We build belt and roller conveyors whose shafts end at the edge of the frame, often close beside one another. We need a three-bolt bracket flange bearing unit: a bearing in a body that bolts to the frame on one side of the shaft only.

1. Volume: 20,000 units a year.
2. Shaft: plain, 1-3/8 inch (34.925 mm) to h7, square to the frame. It runs in either direction. A fitter must slide the unit on and lock it with hand tools.
3. Frame: flat, drilled for three M8 or 5/16 inch bolts. Two are 46 mm apart on a line 55 mm from the shaft centre. The third is midway between them, 87 mm from the shaft centre. The frame may end between the shaft and the bolts.
4. Room: 50 mm to either side of the shaft centre, 50 mm out from the frame face, and 175 mm overall along the line of shaft and bolts, grease fitting included.
5. Mass: 1.5 kg at most.
6. Load: 2.4 kN across the shaft, in any direction, at 1,000 rpm. Nine units in ten must last 15,000 hours.
7. Thrust: 2.5 kN towards the frame now and then. A shoulder on the shaft passes it to the unit.
8. Frames are up to 1.5 degrees out of true in any direction. We don't want to shim them.
9. Surroundings: dust and splashes, -10 to 80 °C.
10. Service: greased in place with a hand gun that has a DIN 71412 coupler. Too much grease must not push out or ruin the sealing.
11. When the bearing wears out, we want to keep the body and change only the bearing.

---

**What the frame and the load demand**

Two needs shape this unit. The bolts all sit to one side of the shaft, so every load reaches them through an overhanging arm. And the frame can be 1.5 degrees out of true.

The life target comes first. 15,000 hours at 1,000 rpm is 900 million turns, so the dynamic rating must be at least 2.4 × 900^(1/3) = 23.2 kN. An insert of ISO 9628 size 207 suits the bore. Nine balls of 11.112 mm on a 53.5 mm pitch circle give 25.7 kN. Eight would give 25.7 × (8/9)^(2/3) = 23.8 kN, which leaves hardly anything in hand. The static rating is 13.8 × 9 × 11.112² = 15.3 kN.

**Letting the bearing find the shaft's angle**

A deep groove bearing held rigidly in the bracket would be simplest. At 1.5 degrees, though, the balls' path swings 26.75 × tan 1.5° = 0.7 mm to each side, and with 0.02 mm of radial play the grooves allow only about 0.1 mm. So the outside of the outer ring is a 72 mm sphere in a matching seat, and the whole insert tilts, seals included. I allow 2 degrees each way. The seat is J7 and the ring 0/-0.013 mm, a transition fit that swivels with little or no shake.

The rear of the inner ring stands 1.5 mm above the mounting face. At 2 degrees its edge drops 0.8 mm, so it still clears the frame.

The insert has to get into that seat and out again. A body split beside the shaft needs clamp screws next to the seat. With M8 screws and 4 mm of metal on each side, that is 36 + 4 + 9 + 4 = 53 mm from the centre, and I have 50. Instead, two opposite slots run in from the back. They are 24 mm wide at the mould's parting and about 22.5 mm at their ends, for a ring 20 mm wide. The insert enters edgewise and swings upright, and then the seat alone traps it. The slots stop 0.5 mm past the ball plane, so the front half of the seat still backs the ring there. Under 2.5 kN of thrust the rest of the rear half carries about 12 MPa.

A 2.5 mm spring pin in the outer ring stands in a cast notch and stops any creep after 2.5 degrees. The notch leaves the pin free to tilt.

**The bracket**

The boss is 90 mm across and 34 mm deep, and the tab is 70 mm wide and 15 mm thick. A tab as deep as the boss would add about 0.36 kg and take the unit past 1.5 kg. A 12 mm rib slopes from the boss down to the tab instead. At the near bolt row it roughly doubles the bending stiffness. The thrust moment there is 2.5 kN × 55 mm = 138 N m. On a section modulus of about 1,980 mm³, with the bolt holes taken out, that gives 70 MPa.

Grey iron EN-GJL-250, at about 225 MPa in tension at this thickness, carries this. Die-cast aluminium is lighter, but between 20 and 80 °C it would open the seat by 72 × 60 × 11×10⁻⁶ = 0.05 mm more than the steel ring grows, and the fit would be gone. Iron stays close to the ring. A weldment would put its weld where side loads strain the tab most. Green sand casting suits 20,000 a year. It asks for 2 degrees of draft, fillets and 2.5 mm of stock on the back. The mould needs one core. The back and the seat are turned in one chucking, so the seat is true to the mounting face. The tab's sides sweep into the boss on a 50 mm radius to ease the corner. The boss front has a shallow relief on each side.

**Holding the shaft**

An eccentric locking collar tightens in one direction of rotation and can work loose in the other, and this shaft runs both ways. Two 5/16-24 set screws, 120 degrees apart, press the shaft against the far side of the bore. The bore is +0.018/0 mm, a slip fit. The screws sit 37.4 mm above the mounting face, so a 5/32 inch key passes about 1 mm over the boss with the insert square. The ring wall of 5.9 mm engages four full threads.

Both rings are 100Cr6, turned from tube, hardened and ground, with honed raceways. The outer ring is hardened through. The inner ring is hardened only round its raceway, so that the extension doesn't crack at the threads.

**Dirt out, grease through**

A nitrile lip on a pressed steel cup rubs on the ground inner ring with 0.2 mm of interference. In front of it a steel slinger turns with the shaft and throws dirt off. Its turned-in rim runs inside the cup, with a gap that narrows to about 0.4 mm. A fixed metal shield alone would let splashes in.

The nipple screws into the boss opposite the tab. Grease runs into a 3 mm wide groove round the seat, then through a 1.5 mm hole in the outer ring. At 2 degrees of tilt about 1 mm of the hole's width still lies over the groove. The lips lean outward, so spent grease lifts them and leaves past the slingers.

Cups, slingers and the two cage halves are pressed from DC01 sheet, and the rubber is moulded onto the cups. Balls, rivets, stop pin, set screws and nipple are bought.

**Putting it together**

1. Drive the stop pin into the outer ring. Push the inner ring aside and feed the balls into the crescent.
2. Spring the outer ring about 0.25 mm oval, centre the inner ring and space the balls.
3. Rivet the cage halves round the balls, then add about 5 ml of lithium grease.
4. Drop in the seals and spread their rims into the outer ring's grooves.
5. Press on the slingers and start the set screws.
6. Pass the insert edgewise through the slots, pin last, and swing it upright so that the pin enters its notch. Screw in the nipple.

**Check against the brief**

1. Volume: the processes suit 20,000 a year. Not costed.
2. Shaft and locking: met, with a slip fit, two screws and one key, for either direction. On a frame 1.5 degrees out, the key has no room to spare over the boss on the low side, so each screw is turned to the high side before it is tightened.
3. Bolt pattern: met, with 10 mm holes at the given positions.
4. Room: met. The unit reaches 45 mm to each side, 45 mm out with the insert tilted 1.5 degrees, and 159 mm overall with the nipple.
5. Mass: met, about 1.3 kg.
6. Load and life: the bearing meets it, with (25.7/2.4)³ = 1,228 million turns, or 20,000 hours, under the radial load alone. With the thrust on top, the equivalent load is about 0.56 × 2.4 + 1.3 × 2.5 = 4.6 kN, so the thrust may act for about a twentieth of the time. The bolted joint is to be tested sideways. An M8 bolt at 25 N m clamps with about 15.6 kN, and the tab pivots about the far bolt, so it slips at 2 × µ × 15.6 × 39.4/87 kN. That is 2.1 kN at a friction of 0.15 and 2.8 kN at 0.2. The given bolt pattern and the clamping force set this limit, and at the lower friction it falls short of 2.4 kN. The mounting instructions, still to be written, must therefore call for class 10.9 bolts, or grade 8 in 5/16 inch, on hardened washers and tightened to 35 N m, which clamps with about 21.9 kN and raises the limit to 2 × 0.15 × 21.9 × 39.4/87 = 3.0 kN. A slip would use up the clearance in the holes.
7. Thrust: met, at 70 MPa in the iron, and I estimate at most about 125 MPa with the full side load on top. It depends on the shaft shoulder, since the set screws alone are not meant to hold it.
8. Misalignment: met, with 2 degrees each way.
9. Surroundings: to be tested. I estimate 0.25 N m of friction, most of it from the lips, which is 26 W at 1,000 rpm on top of 80 °C air. Nitrile lasts to about 100 °C, so the lips may warm by only 20 °C, which isn't shown yet. Their temperature has to be measured before release, and if it is higher, the seals need less interference or a fluorocarbon rubber.
10. Greasing: the nipple head fits the coupler. I estimate that the lips open at 0.7 bar, to be tested.
11. Changing the bearing: met, but the unit must come off the frame and shaft first, because the slots open at the back.

Two weak spots remain. At the loosest seat fit the insert has about 0.12 mm of end float. And the bracket is weaker sideways than the bearing: at the bearing's static limit of 15.3 kN I estimate 320 MPa where tab meets boss, above the iron's tensile strength, so it may break there. Heavy shock from the side calls for another housing.

design.py (build123d, millimetres) builds the pieces and their assembly, and ends with product, the parts list, where each made piece names the folder of its shop programs. Its other words: bodies: what moves as one, the first standing still; joins: how the copies of a body hold; joints: a tree, each at 0 in the pose drawn; holds_by: the pair that keeps a setting, or hand, or load; stops: copies that meet at the end of a range; couples: gears, screws, belts and cables; order: each copy with the way it comes from, and how far; show: about six seconds of the product at work; stands: false if it is held, hung or bolted down; mounted: what a wall, door or bench holds; set: formed after fitting; comes_out: pulls right out; planet: wheels on a carrier; part_of: the larger machine; carries: the load of its use; yearly: how many are made in a year; spec: the ratings, loads, sizes and flows of such a product; turn: leaves its place by turning; fills: oil, gas, sand, potting or vacuum in a vessel, not drawn; tolerances: datums, sizes and fits that matter, by piece.

FILE: design.py
"""Three-bolt bracket flange bearing unit, insert size 207, for a 1-3/8 inch shaft."""
import math

from build123d import *


# Insert, ISO 9628 size 207; heights count from the plane of the balls
SHAFT_D, BORE_PLUS = 34.925, 0.018  # the bore is +0.018/0, a slip fit on a 1-3/8 inch h7 shaft
BORE = SHAFT_D + BORE_PLUS / 2
BORE_CHAMFER = 1
INNER_D = 46.8
INNER_W = 42.9
INNER_REAR = 17.5
INNER_FRONT = INNER_W - INNER_REAR
INNER_CHAMFER = 0.5
SPHERE_D = 72  # ring 0/-0.013 in a J7 seat (ISO 3228): a transition fit, so that it swivels stiffly and has no shake
OUTER_W = 20
OUTER_LAND_D = 60.6
OUTER_MOUTH_D = 65
OUTER_CHAMFER = 0.3
BALLS = 9
BALL_D = 11.112  # 7/16 inch
PITCH_D = 53.5
RACE_R = 5.8  # 0.52 of the ball
RADIAL_PLAY = 0.02  # ISO 9628 group N, 0.013 to 0.033
RACE_OFFSET = RACE_R - BALL_D / 2 - RADIAL_PLAY / 4  # from the pitch circle to the centre of a raceway's arc
FEED_Z = 5.7  # grease way
FEED_D = 1.5
PIN_D, PIN_L, PIN_DEEP, PIN_CHAMFER = 2.5, 4, 2.5, 0.3  # stop pin, as it sits squeezed in its hole
PIN_ANGLE, PIN_Z = 120, -4.5  # clear of the loading slots and the nipple port
PIN_FLOOR = math.sqrt((SPHERE_D / 2) ** 2 - PIN_Z**2) - PIN_DEEP

# Set screws, 5/16-24 UNF x 5/16 inch
SCREW_D, SCREW_PITCH, SCREW_TAP_DRILL = 7.94, 1.058, 6.9  # the thread of a size 207 insert
SCREW_L, SCREW_KEY, SCREW_SOCKET = 7.94, 3.97, 3.5
SCREW_POINT, SCREW_CHAMFER = 0.6, 0.65
SCREW_Z = INNER_FRONT - 7
SCREW_ANGLES = (270, 150)
SCREW_BACK = 0.2  # as delivered, the points stand back from the bore
SCREW_BITE = 0.2  # how far they sink into the shaft

# Riveted ribbon cage
CAGE_T, CAGE_BAND, CAGE_BEND = 0.7, 5.6, 2
POCKET_R = 5.7
RIVET_D, RIVET_HOLE, RIVET_HEAD_D, RIVET_HEAD_H = 1.5, 1.6, 2.6, 0.9

# Seals: a steel cup carries the rubber lip; it drops into the outer ring, and its rim is spread into the groove behind the mouth
SEAL_Z, SEAL_GROOVE_D, SEAL_GROOVE_W, SEAL_GROOVE_R = 7.2, 65.8, 2, 0.5  # shoulder and groove in the outer ring
SEAL_CORE_D, SEAL_CORE_FLARE = OUTER_MOUTH_D - 0.1, 21  # as drawn, and the lean of its rim as set
SEAL_CORE_BORE, SEAL_CORE_T, SEAL_CORE_BEND = 50.4, 0.5, 0.5
SEAL_D, SEAL_W, SEAL_SLOPE = 57, 1.3, 0.4  # the rubber
LIP_HEEL, LIP_RISE, LIP_LAND, LIP_SQUEEZE = 0.6, 1, 0.3, 0.2

# Slingers, each with four pointed fins; the rim is turned in and runs inside the seal's cup, as a labyrinth
SLINGER_T, SLINGER_H, SLINGER_BEND = 0.6, 4.2, 0.6
SLINGER_RIM, SLINGER_GAP = 1.4, 0.35
SLINGER_D = SEAL_CORE_D - 2 * (SEAL_CORE_T + SLINGER_GAP)
SLINGER_BORE, SLINGER_BORE_BAND = INNER_D - 0.1, [-0.07, 0.04]  # press fit, tight over its whole band
SLINGER_Z = 9.7  # the rear slinger mirrors the front one
FINS, FIN_ROOT_R, FIN_TIP_R, FIN_REACH = 4, 2.6, 0.6, 28.8

# Housing of grey iron EN-GJL-250; heights count from the mounting face, and its cast lettering is left off
DRAFT = 2
BACK_STOCK = 2.5  # faced off; the mould parts under it
PARTING = Plane.XY.offset(-BACK_STOCK)
BALL_Z = 19
BOSS_D, BOSS_H, BOSS_ROUND, BOSS_BLEND = 90, 34, 2, 7
TAB_W, TAB_T, TAB_ROUND = 70, 15, 3
SHOULDER_Y, SHOULDER_R, TAPER, TIP_R = 61.9, 10, 38, 12
SWEEP_Y, SWEEP, SWEEP_R = 38, 12, 50  # the tab's sides sweep widely into the boss, where side loads strain it most
BOLT_HOLE, BOLT_SPAN, BOLT_ROW, BOLT_STEP = 10, 46, 55, 32
BOLTS = [(-BOLT_SPAN / 2, -BOLT_ROW), (BOLT_SPAN / 2, -BOLT_ROW), (0, -BOLT_ROW - BOLT_STEP)]
RIB_W, RIB_TOP, RIB_END, RIB_ROUND, RIB_BLEND = 12, 30, 75, 1.5, 3
SEAT_FRONT, SEAT_REAR = BALL_Z + OUTER_W / 2, BALL_Z - OUTER_W / 2
SEAT_BORE = 69.5  # takes the sharp edges off the seat
MOUTH_D, MOUTH_SLOPE, MOUTH_ROUND = 71.5, 10, 1.5
RELIEF_D, RELIEF_W, RELIEF_CORNER = 76.5, 53, 3
RECESS_D, CORE_ROUND = 72.5, 2  # behind the seat; it and the slots and notch have their sizes at the parting
SLOT_D, SLOT_W, SLOT_TOP = 76, OUTER_W + 4, BALL_Z + 0.5  # the loading slots end at the plane of the balls
NOTCH_W, NOTCH_R, NOTCH_TOP = 7, 39, BALL_Z - 1  # for the stop pin
GROOVE_D, GROOVE_W, GROOVE_Z = 74, 3, BALL_Z + FEED_Z  # grease groove
PORT_Z, PORT_Y, PORT_SPOT = BALL_Z + 4, 43, 10  # the port is tapped through, across the groove

# Grease nipple, 1/4-28 UNF; any long pattern with this thread and head serves
NIPPLE_D, NIPPLE_PITCH, NIPPLE_TAP_DRILL = 6.35, 0.907, 5.45
NIPPLE_THREAD, NIPPLE_WAY = 5, 2.5
NIPPLE_AF, NIPPLE_HEX, NIPPLE_H, NIPPLE_NECK = 7.94, 8, 16.5, 4.9
NIPPLE_HEAD = 6.5  # DIN 71412, which the gun's coupler grips; kept at its standard size

ON_BASE, UNDER = (Align.CENTER, Align.CENTER, Align.MIN), (Align.CENTER, Align.CENTER, Align.MAX)


def tan(degrees):
    return math.tan(math.radians(degrees))


def radial(angle, r, z):
    """A plane at radius r whose normal points away from the shaft."""
    way = Vector(1, 0, 0).rotate(Axis.Z, angle)
    return Plane(origin=way * r + Vector(0, 0, z), x_dir=(0, 0, 1), z_dir=way)


def drafted_boss(d, top):
    """A round boss that rises from the parting."""
    high = BACK_STOCK + top
    return Solid.make_cone(d / 2, d / 2 - high * tan(DRAFT), high, PARTING.rotated((0, 0, 90)))


def housing_body():
    """Boss, tab and rib, as the pattern gives them."""
    with BuildPart() as rib:
        slope = math.degrees(math.atan2(RIB_TOP - TAB_T, RIB_END - BOSS_D / 2))
        with BuildSketch(Plane(origin=(0, -RIB_END, TAB_T), x_dir=(1, 0, 0)).rotated((slope, 0, 0))):
            with Locations((0, (RIB_END - BOSS_D / 2) / 2)):
                Rectangle(RIB_W, RIB_END - BOSS_D / 2 + 20)
        extrude(amount=-RIB_TOP, taper=-DRAFT)
        fillet(rib.faces().sort_by(Axis.Z)[-1].edges().sort_by(SortBy.LENGTH)[-2:], RIB_ROUND)
        split(bisect_by=Plane.XY.offset(TAB_T / 2))
    with BuildPart() as body:
        with BuildSketch(PARTING) as tab:
            side = [(TAB_W / 2, -SHOULDER_Y), (TAB_W / 2, -SWEEP_Y), (TAB_W / 2 + SWEEP_Y / 2 * tan(SWEEP), -SWEEP_Y / 2)]
            Polygon((0, -SHOULDER_Y - TAB_W / 2 / tan(TAPER)), *side, *[(-x, y) for x, y in side[::-1]], align=None)
            fillet(tab.vertices().group_by(Axis.Y)[2], SWEEP_R)
            fillet(tab.vertices().group_by(Axis.Y)[1], SHOULDER_R)
            fillet(tab.vertices().sort_by(Axis.Y)[0], TIP_R)
        extrude(amount=BACK_STOCK + TAB_T, taper=DRAFT)
        fillet(body.edges().group_by(Axis.Z)[-1].sort_by(Axis.Y)[:-1], TAB_ROUND)
        add(drafted_boss(BOSS_D, BOSS_H))
        fillet(body.edges(Select.NEW).filter_by(lambda e: e.center().Z > 1 and e.center().Y < 0), BOSS_BLEND)
        add(rib.part)
        fillet(body.edges(Select.NEW), RIB_BLEND)
        fillet(body.edges().group_by(Axis.Z)[-1], BOSS_ROUND)
    return body.part


def make_casting():
    """The body with its cast hollows before and behind the seat."""
    with BuildPart() as casting:
        add(housing_body())
        # Mouth, with a relief on each side
        with BuildSketch(Plane.XY.offset(BOSS_H)) as mouth:
            Circle(RELIEF_D / 2)
            Rectangle(BOSS_D, RELIEF_W, mode=Mode.INTERSECT)
            Circle(MOUTH_D / 2)
            fillet(mouth.vertices().filter_by(lambda v: abs(v.Y) > 1), RELIEF_CORNER)
        extrude(amount=SEAT_FRONT - BOSS_H, taper=MOUTH_SLOPE, mode=Mode.SUBTRACT)
        floor, front = (casting.faces().filter_by(Plane.XY).sort_by(Axis.Z)[k] for k in (-2, -1))
        fillet(floor.edges() + front.inner_wires()[0].edges(), MOUTH_ROUND)
        # Two loading slots and the rear recess
        with BuildPart(mode=Mode.SUBTRACT) as slots:
            with BuildSketch(PARTING):
                Circle(SLOT_D / 2)
                Rectangle(BOSS_D, SLOT_W, mode=Mode.INTERSECT)
            extrude(amount=BACK_STOCK + SLOT_TOP, taper=DRAFT)
            fillet(slots.edges().filter_by(lambda e: e.center().Z > 0), CORE_ROUND)
        with BuildPart(mode=Mode.SUBTRACT) as recess:
            add(drafted_boss(RECESS_D, SEAT_REAR))
            fillet(recess.edges().sort_by(Axis.Z)[-1], CORE_ROUND)
        # Notch for the stop pin
        with BuildPart(mode=Mode.SUBTRACT) as notch:
            with BuildSketch(PARTING):
                with PolarLocations(NOTCH_R / 2, 1, PIN_ANGLE):
                    Rectangle(NOTCH_R, NOTCH_W)
            extrude(amount=BACK_STOCK + NOTCH_TOP, taper=DRAFT)
            fillet(notch.edges().filter_by(lambda e: e.center().Z > 0), CORE_ROUND)
    return casting.part


def make_housing():
    with BuildPart() as housing:
        add(make_casting())
        split(bisect_by=Plane.XY)
        # Spherical seat and the grease groove round it
        with Locations((0, 0, BALL_Z)):
            Sphere(SPHERE_D / 2, mode=Mode.SUBTRACT)
            Hole(SEAT_BORE / 2)
        with Locations((0, 0, GROOVE_Z)):
            Cylinder(GROOVE_D / 2, GROOVE_W, mode=Mode.SUBTRACT)
        with Locations(*BOLTS):
            Hole(BOLT_HOLE / 2)
        # Nipple port: spot face and 1/4-28 UNF thread
        with Locations(radial(90, PORT_Y, PORT_Z)):
            Cylinder(PORT_SPOT / 2, PORT_SPOT, align=ON_BASE, mode=Mode.SUBTRACT)
            Hole(NIPPLE_D / 2, PORT_Y / 2)
    return housing.part


def make_outer_ring():
    with BuildPart() as ring:
        with BuildSketch(Plane.XZ) as section:
            Circle(SPHERE_D / 2)
            with Locations((OUTER_LAND_D / 2, 0)):
                Rectangle(SPHERE_D, OUTER_W, align=(Align.MIN, Align.CENTER), mode=Mode.INTERSECT)
            with Locations((PITCH_D / 2 - RACE_OFFSET, 0)):
                Circle(RACE_R, mode=Mode.SUBTRACT)
            for side in (1, -1):
                with Locations((0, side * (SEAL_Z + OUTER_W / 2))):
                    Rectangle(OUTER_MOUTH_D, OUTER_W, mode=Mode.SUBTRACT)
                with Locations((0, side * (SEAL_Z + SEAL_GROOVE_W / 2))):
                    Rectangle(SEAL_GROOVE_D, SEAL_GROOVE_W, mode=Mode.SUBTRACT)
                fillet(section.vertices().sort_by_distance((SEAL_GROOVE_D / 2, side * SEAL_Z, 0))[0], SEAL_GROOVE_R)
            corners = section.vertices().group_by(Axis.Y)
            chamfer(corners[0] + corners[-1], OUTER_CHAMFER)
        revolve(axis=Axis.Z)
        # Grease hole, and the hole for the stop pin
        with Locations(radial(90, SPHERE_D / 2, FEED_Z)):
            Hole(FEED_D / 2, (SPHERE_D - PITCH_D) / 2)
        with Locations(radial(PIN_ANGLE, PIN_FLOOR, PIN_Z)):
            Cylinder(PIN_D / 2, PIN_L, align=ON_BASE, mode=Mode.SUBTRACT)
    return ring.part


def make_inner_ring():
    with BuildPart() as ring:
        with BuildSketch(Plane.XZ) as section:
            with Locations((BORE / 2, -INNER_REAR)):
                Rectangle((INNER_D - BORE) / 2, INNER_W, align=Align.MIN)
            chamfer(section.vertices().group_by(Axis.X)[0], BORE_CHAMFER)
            chamfer(section.vertices().group_by(Axis.X)[-1], INNER_CHAMFER)
            with Locations((PITCH_D / 2 + RACE_OFFSET, 0)):
                Circle(RACE_R, mode=Mode.SUBTRACT)
        revolve(axis=Axis.Z)
        with Locations(*[radial(angle, INNER_D / 2, SCREW_Z) for angle in SCREW_ANGLES]):
            Hole(SCREW_D / 2, INNER_D / 4)
    return ring.part


def cage_form(lift, radius):
    """One face of a cage half and all under it: flat at the height lift, with a dome over each ball."""
    with BuildPart() as form:
        with Locations((0, 0, lift)):
            Cylinder(SPHERE_D / 2, 2 * radius, align=UNDER)
        with PolarLocations(PITCH_D / 2, BALLS):
            Sphere(radius)
        fillet(form.edges(Select.NEW).filter_by(lambda e: abs(e.center().Z - lift) < 0.01), CAGE_BEND + CAGE_T - lift)
    return form.part


def make_cage_half():
    with BuildPart() as half:
        with BuildSketch():
            Circle((PITCH_D + CAGE_BAND) / 2)
            Circle((PITCH_D - CAGE_BAND) / 2, mode=Mode.SUBTRACT)
            with PolarLocations(PITCH_D / 2, BALLS, start_angle=180 / BALLS):
                Circle(RIVET_HOLE / 2, mode=Mode.SUBTRACT)
        extrude(amount=BALL_D)
        add(cage_form(CAGE_T, POCKET_R + CAGE_T), mode=Mode.INTERSECT)
        add(cage_form(0, POCKET_R), mode=Mode.SUBTRACT)
    return half.part


def cup_form(skin, flare=0):
    """One face of a seal's cup and all inside it: the outer face (skin 0) or the inner (skin = its thickness)."""
    bend, deep = SEAL_CORE_BEND + SEAL_CORE_T - skin, 3 * SEAL_GROOVE_W
    heel = SEAL_CORE_D / 2 - skin - bend + bend * tan(45 - flare / 2)
    with BuildPart() as form:
        with BuildSketch(Plane.XZ) as section:
            Polygon((0, skin), (heel, skin), (heel + deep * tan(flare), skin + deep), (0, skin + deep), align=None)
            fillet(section.vertices().sort_by_distance((heel, 0, 0))[0], bend)
        revolve(axis=Axis.Z)
    return form.part


def make_seal_core(flare=SEAL_CORE_FLARE, high=SEAL_GROOVE_W):
    with BuildPart() as core:
        add(cup_form(0, flare))
        add(cup_form(SEAL_CORE_T, flare), mode=Mode.SUBTRACT)
        split(bisect_by=Plane.XY.offset(high), keep=Keep.BOTTOM)
        Hole(SEAL_CORE_BORE / 2)
    return core.part


def make_seal():
    """The lip leans outward: spent grease lifts it at 0.7 bar, well before it can reach the slinger."""
    rim, root, lip = SEAL_D / 2, SEAL_CORE_BORE / 2, INNER_D / 2 - LIP_SQUEEZE
    with BuildPart() as seal:
        with BuildSketch(Plane.XZ):
            Polygon((root - LIP_HEEL, 0), (root, 0), (root, SEAL_CORE_T), (rim, SEAL_CORE_T), (rim - SEAL_SLOPE, SEAL_W), (root, SEAL_W),
                    (root - SEAL_SLOPE, SEAL_W - SEAL_SLOPE), (lip + SEAL_SLOPE, LIP_RISE + LIP_LAND + SEAL_SLOPE / 2),
                    (lip, LIP_RISE + LIP_LAND), (lip, LIP_RISE), align=None)
        revolve(axis=Axis.Z)
    return seal.part


def slinger_form(skin):
    """One face of a slinger and all under it: the inner face (skin 0) or the outer (skin = its thickness)."""
    root, rim, deep = SLINGER_BORE / 2 + skin, SLINGER_D / 2 - SLINGER_T + skin, 2 * SLINGER_H
    with BuildPart() as form:
        with BuildSketch(Plane.XZ) as section:
            Polygon((0, -deep), (rim, -deep), (rim, skin), (root, skin), (root, deep), (0, deep), align=None)
            fillet(section.vertices().sort_by_distance((root, 0, 0))[0], SLINGER_BEND + SLINGER_T - skin)
            fillet(section.vertices().sort_by_distance((rim, 0, 0))[0], SLINGER_BEND + skin)
        revolve(axis=Axis.Z)
        for k in range(FINS):
            with Locations(radial(360 * (k + 0.5) / FINS, FIN_REACH, 0)):
                Cone(FIN_ROOT_R + skin, FIN_TIP_R + skin, FIN_REACH - SLINGER_BORE / 2 + 0.5, rotation=(0, 0, 180), align=UNDER)
                Sphere(FIN_TIP_R + skin, rotation=(0, 0, 180))
    return form.part


def make_slinger():
    with BuildPart() as slinger:
        with Locations((0, 0, -SLINGER_RIM)):
            Cylinder(SPHERE_D / 2, SLINGER_RIM + SLINGER_H, align=ON_BASE)
        add(slinger_form(SLINGER_T), mode=Mode.INTERSECT)
        add(slinger_form(0), mode=Mode.SUBTRACT)
    return slinger.part


def make_ball():
    with BuildPart() as ball:
        Sphere(BALL_D / 2)
    return ball.part


def make_rivet():
    with BuildPart() as rivet:
        with BuildSketch(Plane.XZ):
            with BuildLine():
                Polyline((RIVET_HEAD_D / 2, 0), (RIVET_D / 2, 0), (RIVET_D / 2, -CAGE_T), (0, -CAGE_T), (0, RIVET_HEAD_H))
                TangentArc((0, RIVET_HEAD_H), (RIVET_HEAD_D / 2, 0), tangent=(1, 0))
            make_face()
        revolve(axis=Axis.Z)
        mirror(about=Plane.XY.offset(-CAGE_T))
    return rivet.part


def make_stop_pin():
    with BuildPart() as pin:
        Cylinder(PIN_D / 2, PIN_L, align=ON_BASE)
        chamfer(pin.edges().filter_by(GeomType.CIRCLE), PIN_CHAMFER)
        Hole(PIN_D / 2 - 0.5)
        Box(PIN_D, 0.3, PIN_L, align=(Align.MIN, Align.CENTER, Align.MIN), mode=Mode.SUBTRACT)
    return pin.part


def make_set_screw():
    """The ball point is at the origin."""
    r, root = SCREW_D / 2, SCREW_D / 2 - SCREW_CHAMFER
    with BuildPart() as screw:
        with BuildSketch(Plane.XZ):
            with BuildLine():
                TangentArc((0, 0), (r / 2, SCREW_POINT), tangent=(1, 0))
                Polyline((r / 2, SCREW_POINT), (root, SCREW_POINT), (r, SCREW_POINT + SCREW_CHAMFER), (r, SCREW_L - SCREW_CHAMFER),
                         (root, SCREW_L), (0, SCREW_L), (0, 0))
            make_face()
        revolve(axis=Axis.Z)
        with BuildSketch(Plane.XY.offset(SCREW_L)):
            RegularPolygon(SCREW_KEY / 2, 6, major_radius=False)
        extrude(amount=-SCREW_SOCKET, mode=Mode.SUBTRACT)
    return screw.part


def make_grease_nipple():
    r, neck, head = NIPPLE_D / 2, NIPPLE_NECK / 2, NIPPLE_HEAD / 2
    with BuildPart() as nipple:
        with BuildSketch():
            RegularPolygon(NIPPLE_AF / 2, 6, major_radius=False, rotation=30)
        extrude(amount=NIPPLE_HEX)
        Cone(NIPPLE_AF / 2 + NIPPLE_HEX, NIPPLE_AF / 2 - 0.1, NIPPLE_HEX, align=ON_BASE, mode=Mode.INTERSECT)
        with BuildSketch(Plane.XZ) as section:
            Polygon((0, -NIPPLE_THREAD), (r - 0.6, -NIPPLE_THREAD), (r, 0.6 - NIPPLE_THREAD), (r, NIPPLE_HEX), (neck, NIPPLE_HEX + 1.5),
                    (neck, NIPPLE_H - 5.6), (head, NIPPLE_H - 4.3), (head, NIPPLE_H - 3.1), (neck, NIPPLE_H), (0, NIPPLE_H), align=None)
            fillet(section.vertices().filter_by_position(Axis.Y, NIPPLE_HEX + 1, NIPPLE_H - 1), 1.2)
        revolve(axis=Axis.Z)
        with Locations((0, 0, -NIPPLE_THREAD)):
            Hole(NIPPLE_WAY / 2, NIPPLE_THREAD + NIPPLE_HEX)
        with Locations((0, 0, NIPPLE_H)):
            Hole(1, 0.5)
            with Locations((0, 0, -1.2)):
                Sphere(1.1)  # the ball that shuts it; its spring and the way past it are left out
    return nipple.part


if __name__ == "__main__":
    centre = Pos(0, 0, BALL_Z)
    sides = [centre, centre * Rot(180, 0, 0)]
    ball, rivet, cage_half, screw = make_ball(), make_rivet(), make_cage_half(), make_set_screw()
    seal, seal_core, slinger = make_seal(), make_seal_core(), make_slinger()
    assembly = Compound(children=[
        make_housing(),  # Housing-1
        centre * make_outer_ring(),  # Outer ring-1
        centre * make_inner_ring(),  # Inner ring-1
        *[centre * place * ball for place in PolarLocations(PITCH_D / 2, BALLS)],  # Ball
        *[side * cage_half for side in sides],  # Cage half
        *[centre * place * Pos(0, 0, CAGE_T) * rivet for place in PolarLocations(PITCH_D / 2, BALLS, 180 / BALLS)],  # Rivet
        *[side * Pos(0, 0, SEAL_Z) * seal_core for side in sides],  # Seal core
        *[side * Pos(0, 0, SEAL_Z) * seal for side in sides],  # Seal
        *[side * Pos(0, 0, SLINGER_Z) * slinger for side in sides],  # Slinger
        centre * Location(radial(PIN_ANGLE, PIN_FLOOR, PIN_Z)) * make_stop_pin(),  # Stop pin-1
        *[centre * Location(radial(angle, BORE / 2 + SCREW_BACK, SCREW_Z)) * screw for angle in SCREW_ANGLES],  # Set screw
        Location(radial(90, PORT_Y, PORT_Z)) * make_grease_nipple(),  # Grease nipple-1
    ])

CENTRE, UP, DOWN = [0, 0, BALL_Z], [0, 0, 1], [0, 0, -1]
SCREW_WAYS = [list(radial(angle, 0, 0).z_dir) for angle in SCREW_ANGLES]
SCREW_TURN = 360 * (SCREW_BACK + SCREW_BITE) / SCREW_PITCH
ALL_BALLS = [f"Ball-{k + 1}" for k in range(BALLS)]
ALL_RIVETS = [f"Rivet-{k + 1}" for k in range(BALLS)]
STATIC_RATING = 15300  # ISO 76; the dynamic rating is 25.7 kN (ISO 281)
WORKING_LOAD, THRUST_LOAD = 2700, 3000  # radial, for 14,000 hours at 1,000 rpm; axial, with the ring against a shaft shoulder
TILT = 2  # allowed in use; no stop ends it, and off its shaft the insert swings further
PIN_PLAY = (NOTCH_W - PIN_D) / 2 - (BACK_STOCK + BALL_Z + PIN_Z) * tan(DRAFT)  # to each side of its notch
PIN_SWING = round(math.degrees(PIN_PLAY / (PIN_FLOOR + PIN_L)), 1)
CAGE_RATIO = (1 - BALL_D / PITCH_D) / 2
BALL_RATIO = -CAGE_RATIO * (PITCH_D + BALL_D) / BALL_D
CRESCENT = 5.5  # the inner ring is pushed aside so far to let the balls in


def thread(d, pitch, male, start, end):
    return {"male": male, "d": d, "pitch": pitch, "from": list(start), "to": list(end)}


def feed_ball(k):
    """A ball drops into the crescent on the +x side and is rolled round to its place."""
    angle = (360 * k / BALLS + 180) % 360 - 180
    step = {"put": [ALL_BALLS[k]], "aside": {"Inner ring-1": [-CRESCENT, 0, 0]}, "path": [[-CRESCENT / 2, 0, 0], [0, 0, 40]]}
    return step | {"turn": {"at": CENTRE, "axis": UP, "angle": -angle}} if k else step


product = {
    "name": "Three-bolt bracket flange bearing unit, size 207, 1-3/8 inch bore",
    "yearly": 20000,
    "pieces": {
        "Housing": {"folder": "housing", "material": "cast iron", "finish": "#3f4a42 paint",
                    "threads": [thread(NIPPLE_D, NIPPLE_PITCH, False, (0, PORT_Y, PORT_Z), (0, SPHERE_D / 2, PORT_Z))]},
        "Outer ring": {"folder": "outer_ring", "material": "bearing steel 100Cr6", "finish": "bright steel"},
        # The inner ring is black outside and in the bore, and bright on its end faces and raceway
        "Inner ring": {"folder": "inner_ring", "material": "bearing steel 100Cr6", "finish": "bright steel", "inside": "blackened steel",
                       "threads": [thread(SCREW_D, SCREW_PITCH, False, radial(a, INNER_D / 2, SCREW_Z).origin, radial(a, BORE / 2, SCREW_Z).origin)
                                   for a in SCREW_ANGLES]},
        "Cage half": {"folder": "cage_half", "material": "steel DC01", "finish": "bright steel"},
        "Seal core": {"folder": "seal_core", "material": "steel DC01", "finish": "blackened steel", "set": True},
        "Seal": {"folder": "seal", "material": "rubber NBR", "finish": "black rubber"},
        "Slinger": {"folder": "slinger", "material": "steel DC01", "finish": "blackened steel"},
        "Ball": {"bought": f"BALL {BALL_D}"},
        "Rivet": {"bought": f"RIVET {RIVET_D}x{2 * CAGE_T}"},
        "Stop pin": {"bought": "slotted spring pin ISO 8752 2.5 x 4", "material": "spring steel", "finish": "blackened steel", "grams": 0.1},
        "Set screw": {"bought": "socket set screw 5/16-24 UNF x 5/16, ball point, hardened", "material": "alloy steel 42CrMo4",
                      "finish": "zinc steel", "grams": 2.1, "threads": [thread(SCREW_D, SCREW_PITCH, True, (0, 0, SCREW_POINT), (0, 0, SCREW_L))]},
        "Grease nipple": {"bought": "grease nipple 1/4-28 UNF, straight, long", "material": "brass C360", "finish": "brass",
                          "grams": 6, "threads": [thread(NIPPLE_D, NIPPLE_PITCH, True, (0, 0, -NIPPLE_THREAD), (0, 0, 0))]},
    },
    "bodies": {
        "housing": ["Housing-1", "Grease nipple-1"],
        "outer": ["Outer ring-1", "Stop pin-1", "Seal-1", "Seal-2", "Seal core-1", "Seal core-2"],
        "inner": ["Inner ring-1", "Slinger-1", "Slinger-2"],
        "cage": ["Cage half-1", "Cage half-2", *ALL_RIVETS],
        **{ball.lower(): [ball] for ball in ALL_BALLS},
        "screw 1": ["Set screw-1"],
        "screw 2": ["Set screw-2"],
    },
    "joins": [
        ["Stop pin-1", "Outer ring-1", "press"],
        *[[f"Seal-{n}", f"Seal core-{n}", "overmould"] for n in (1, 2)],
        *[[f"Seal core-{n}", "Outer ring-1", "stake"] for n in (1, 2)],
        *[[f"Slinger-{n}", "Inner ring-1", "press"] for n in (1, 2)],
    ],
    "tolerances": {"Slinger": {"features": [{"at": [SLINGER_BORE / 2, 0, SLINGER_H - 1], "size": SLINGER_BORE_BAND}]}},
    "joints": [
        {"name": "align", "type": "ball", "on": "housing", "moves": "outer", "at": CENTRE, "axis": UP,
         "range": {"tilt": [-TILT, TILT], "lean": [-TILT, TILT], "turn": [-PIN_SWING, PIN_SWING]}, "holds_by": ["Outer ring-1", "Housing-1"]},
        {"name": "shaft", "type": "hinge", "on": "outer", "moves": "inner", "at": CENTRE, "axis": UP},
        {"name": "orbit", "type": "hinge", "on": "outer", "moves": "cage", "at": CENTRE, "axis": UP},
        *[{"name": f"roll {n}", "type": "hinge", "on": "cage", "moves": f"ball-{n}", "at": list(place.position + Vector(CENTRE)), "axis": UP}
          for n, place in enumerate(PolarLocations(PITCH_D / 2, BALLS), 1)],
        # Inward, the set screws stop on the conveyor's shaft, which is not drawn
        *[{"name": f"lock {n}", "type": "screw", "on": "inner", "moves": f"screw {n}", "at": [0, 0, BALL_Z + SCREW_Z], "axis": way,
           "pitch": SCREW_PITCH, "range": [-SCREW_TURN, 360 * SCREW_L / SCREW_PITCH], "comes_out": True} for n, way in enumerate(SCREW_WAYS, 1)],
    ],
    "stops": [{"joint": "align.turn", "at": end, "between": ["Stop pin-1", "Housing-1"]} for end in (-PIN_SWING, PIN_SWING)],
    "couples": [
        {"follows": "orbit", "drive": "shaft", "ratio": CAGE_RATIO, "friction": True, "planet": True, "between": ["Ball-1", "Outer ring-1"]},
        *[{"follows": f"roll {n}", "drive": "shaft", "ratio": BALL_RATIO, "friction": True, "planet": True, "between": [ball, "Inner ring-1"]}
          for n, ball in enumerate(ALL_BALLS, 1)],
    ],
    "order": [
        {"put": ["Housing-1"]},
        {"group": "insert", "steps": [
            {"put": ["Outer ring-1"]},
            {"put": ["Stop pin-1"], "from": list(radial(PIN_ANGLE, 0, 0).z_dir), "travel": 10},
            {"put": ["Inner ring-1"], "from": UP, "travel": 40},
            # The balls gather in the crescent; the outer ring is sprung 0.25 oval to centre the inner, then they are spaced
            *[feed_ball(k) for k in sorted(range(BALLS), key=lambda k: abs(k - BALLS / 2))],
            {"put": ["Cage half-1"], "from": UP, "travel": 40},
            {"put": ["Cage half-2"], "from": DOWN, "travel": 30},
            {"put": ALL_RIVETS, "from": UP, "travel": 40},  # they go in with one head, and the other is set in place
            # The grease goes in next; each seal is moulded on its core, not put on it
            {"group": "front seal", "steps": [{"put": ["Seal core-1"]}, {"put": ["Seal-1"], "from": UP, "travel": 10}]},
            {"put": ["@front seal"], "from": UP, "travel": 30},
            {"group": "rear seal", "steps": [{"put": ["Seal core-2"]}, {"put": ["Seal-2"], "from": DOWN, "travel": 10}]},
            {"put": ["@rear seal"], "from": DOWN, "travel": 20},
            {"put": ["Slinger-1"], "from": UP, "travel": 25},
            {"put": ["Slinger-2"], "from": DOWN, "travel": 15},
            *[{"put": [f"Set screw-{n}"], "from": way, "travel": 12} for n, way in enumerate(SCREW_WAYS, 1)],
        ]},
        # The insert goes in edgewise, pin last; as it swings upright, the pin runs into its notch
        {"put": ["@insert"], "turn": {"at": CENTRE, "axis": [1, 0, 0], "angle": -90}, "from": DOWN, "travel": 65},
        {"put": ["Grease nipple-1"], "from": [0, 1, 0], "travel": 12},
    ],
    "show": [
        {"move": {"align.tilt": TILT}, "seconds": 0.7},
        {"move": {"align.tilt": -TILT}, "seconds": 0.8},
        {"move": {"align.tilt": 0}, "seconds": 0.5},
        {"move": {"lock 1": -SCREW_TURN, "lock 2": -SCREW_TURN}, "seconds": 1},
        {"move": {"shaft": 1080}, "seconds": 3.5, "steady": True},
    ],
    "stands": False,
    "mounted": ["Housing-1"],
    "part_of": "conveyor",
    "carries": [{"on": ["Inner ring-1"], "newtons": WORKING_LOAD, "way": [0, -1, 0]}],
    "fills": [{"in": "Outer ring-1", "of": "lithium grease", "litres": 0.005}],
    "spec": {
        "size": [BOSS_D, BOLT_ROW + BOLT_STEP + TIP_R + PORT_Y + NIPPLE_H, BALL_Z + INNER_FRONT],
        "grams": 1300,
        "mates": [["Inner ring-1", "shaft 1 3/8 in"], ["Housing-1", "UCFH 207 frame"], ["Grease nipple-1", "grease gun coupler DIN 71412"]],
        "loads": [{"on": "Inner ring-1", "newtons": STATIC_RATING, "way": [1, 0, 0], "at": CENTRE},
                  {"on": "Inner ring-1", "newtons": THRUST_LOAD, "way": DOWN, "at": CENTRE}],
        "flows": [{"of": "grease", "bar": 1, "in": [0, PORT_Y, PORT_Z], "out": [0, PITCH_D / 2 + 2, GROOVE_Z], "bore": FEED_D}],
    },
}
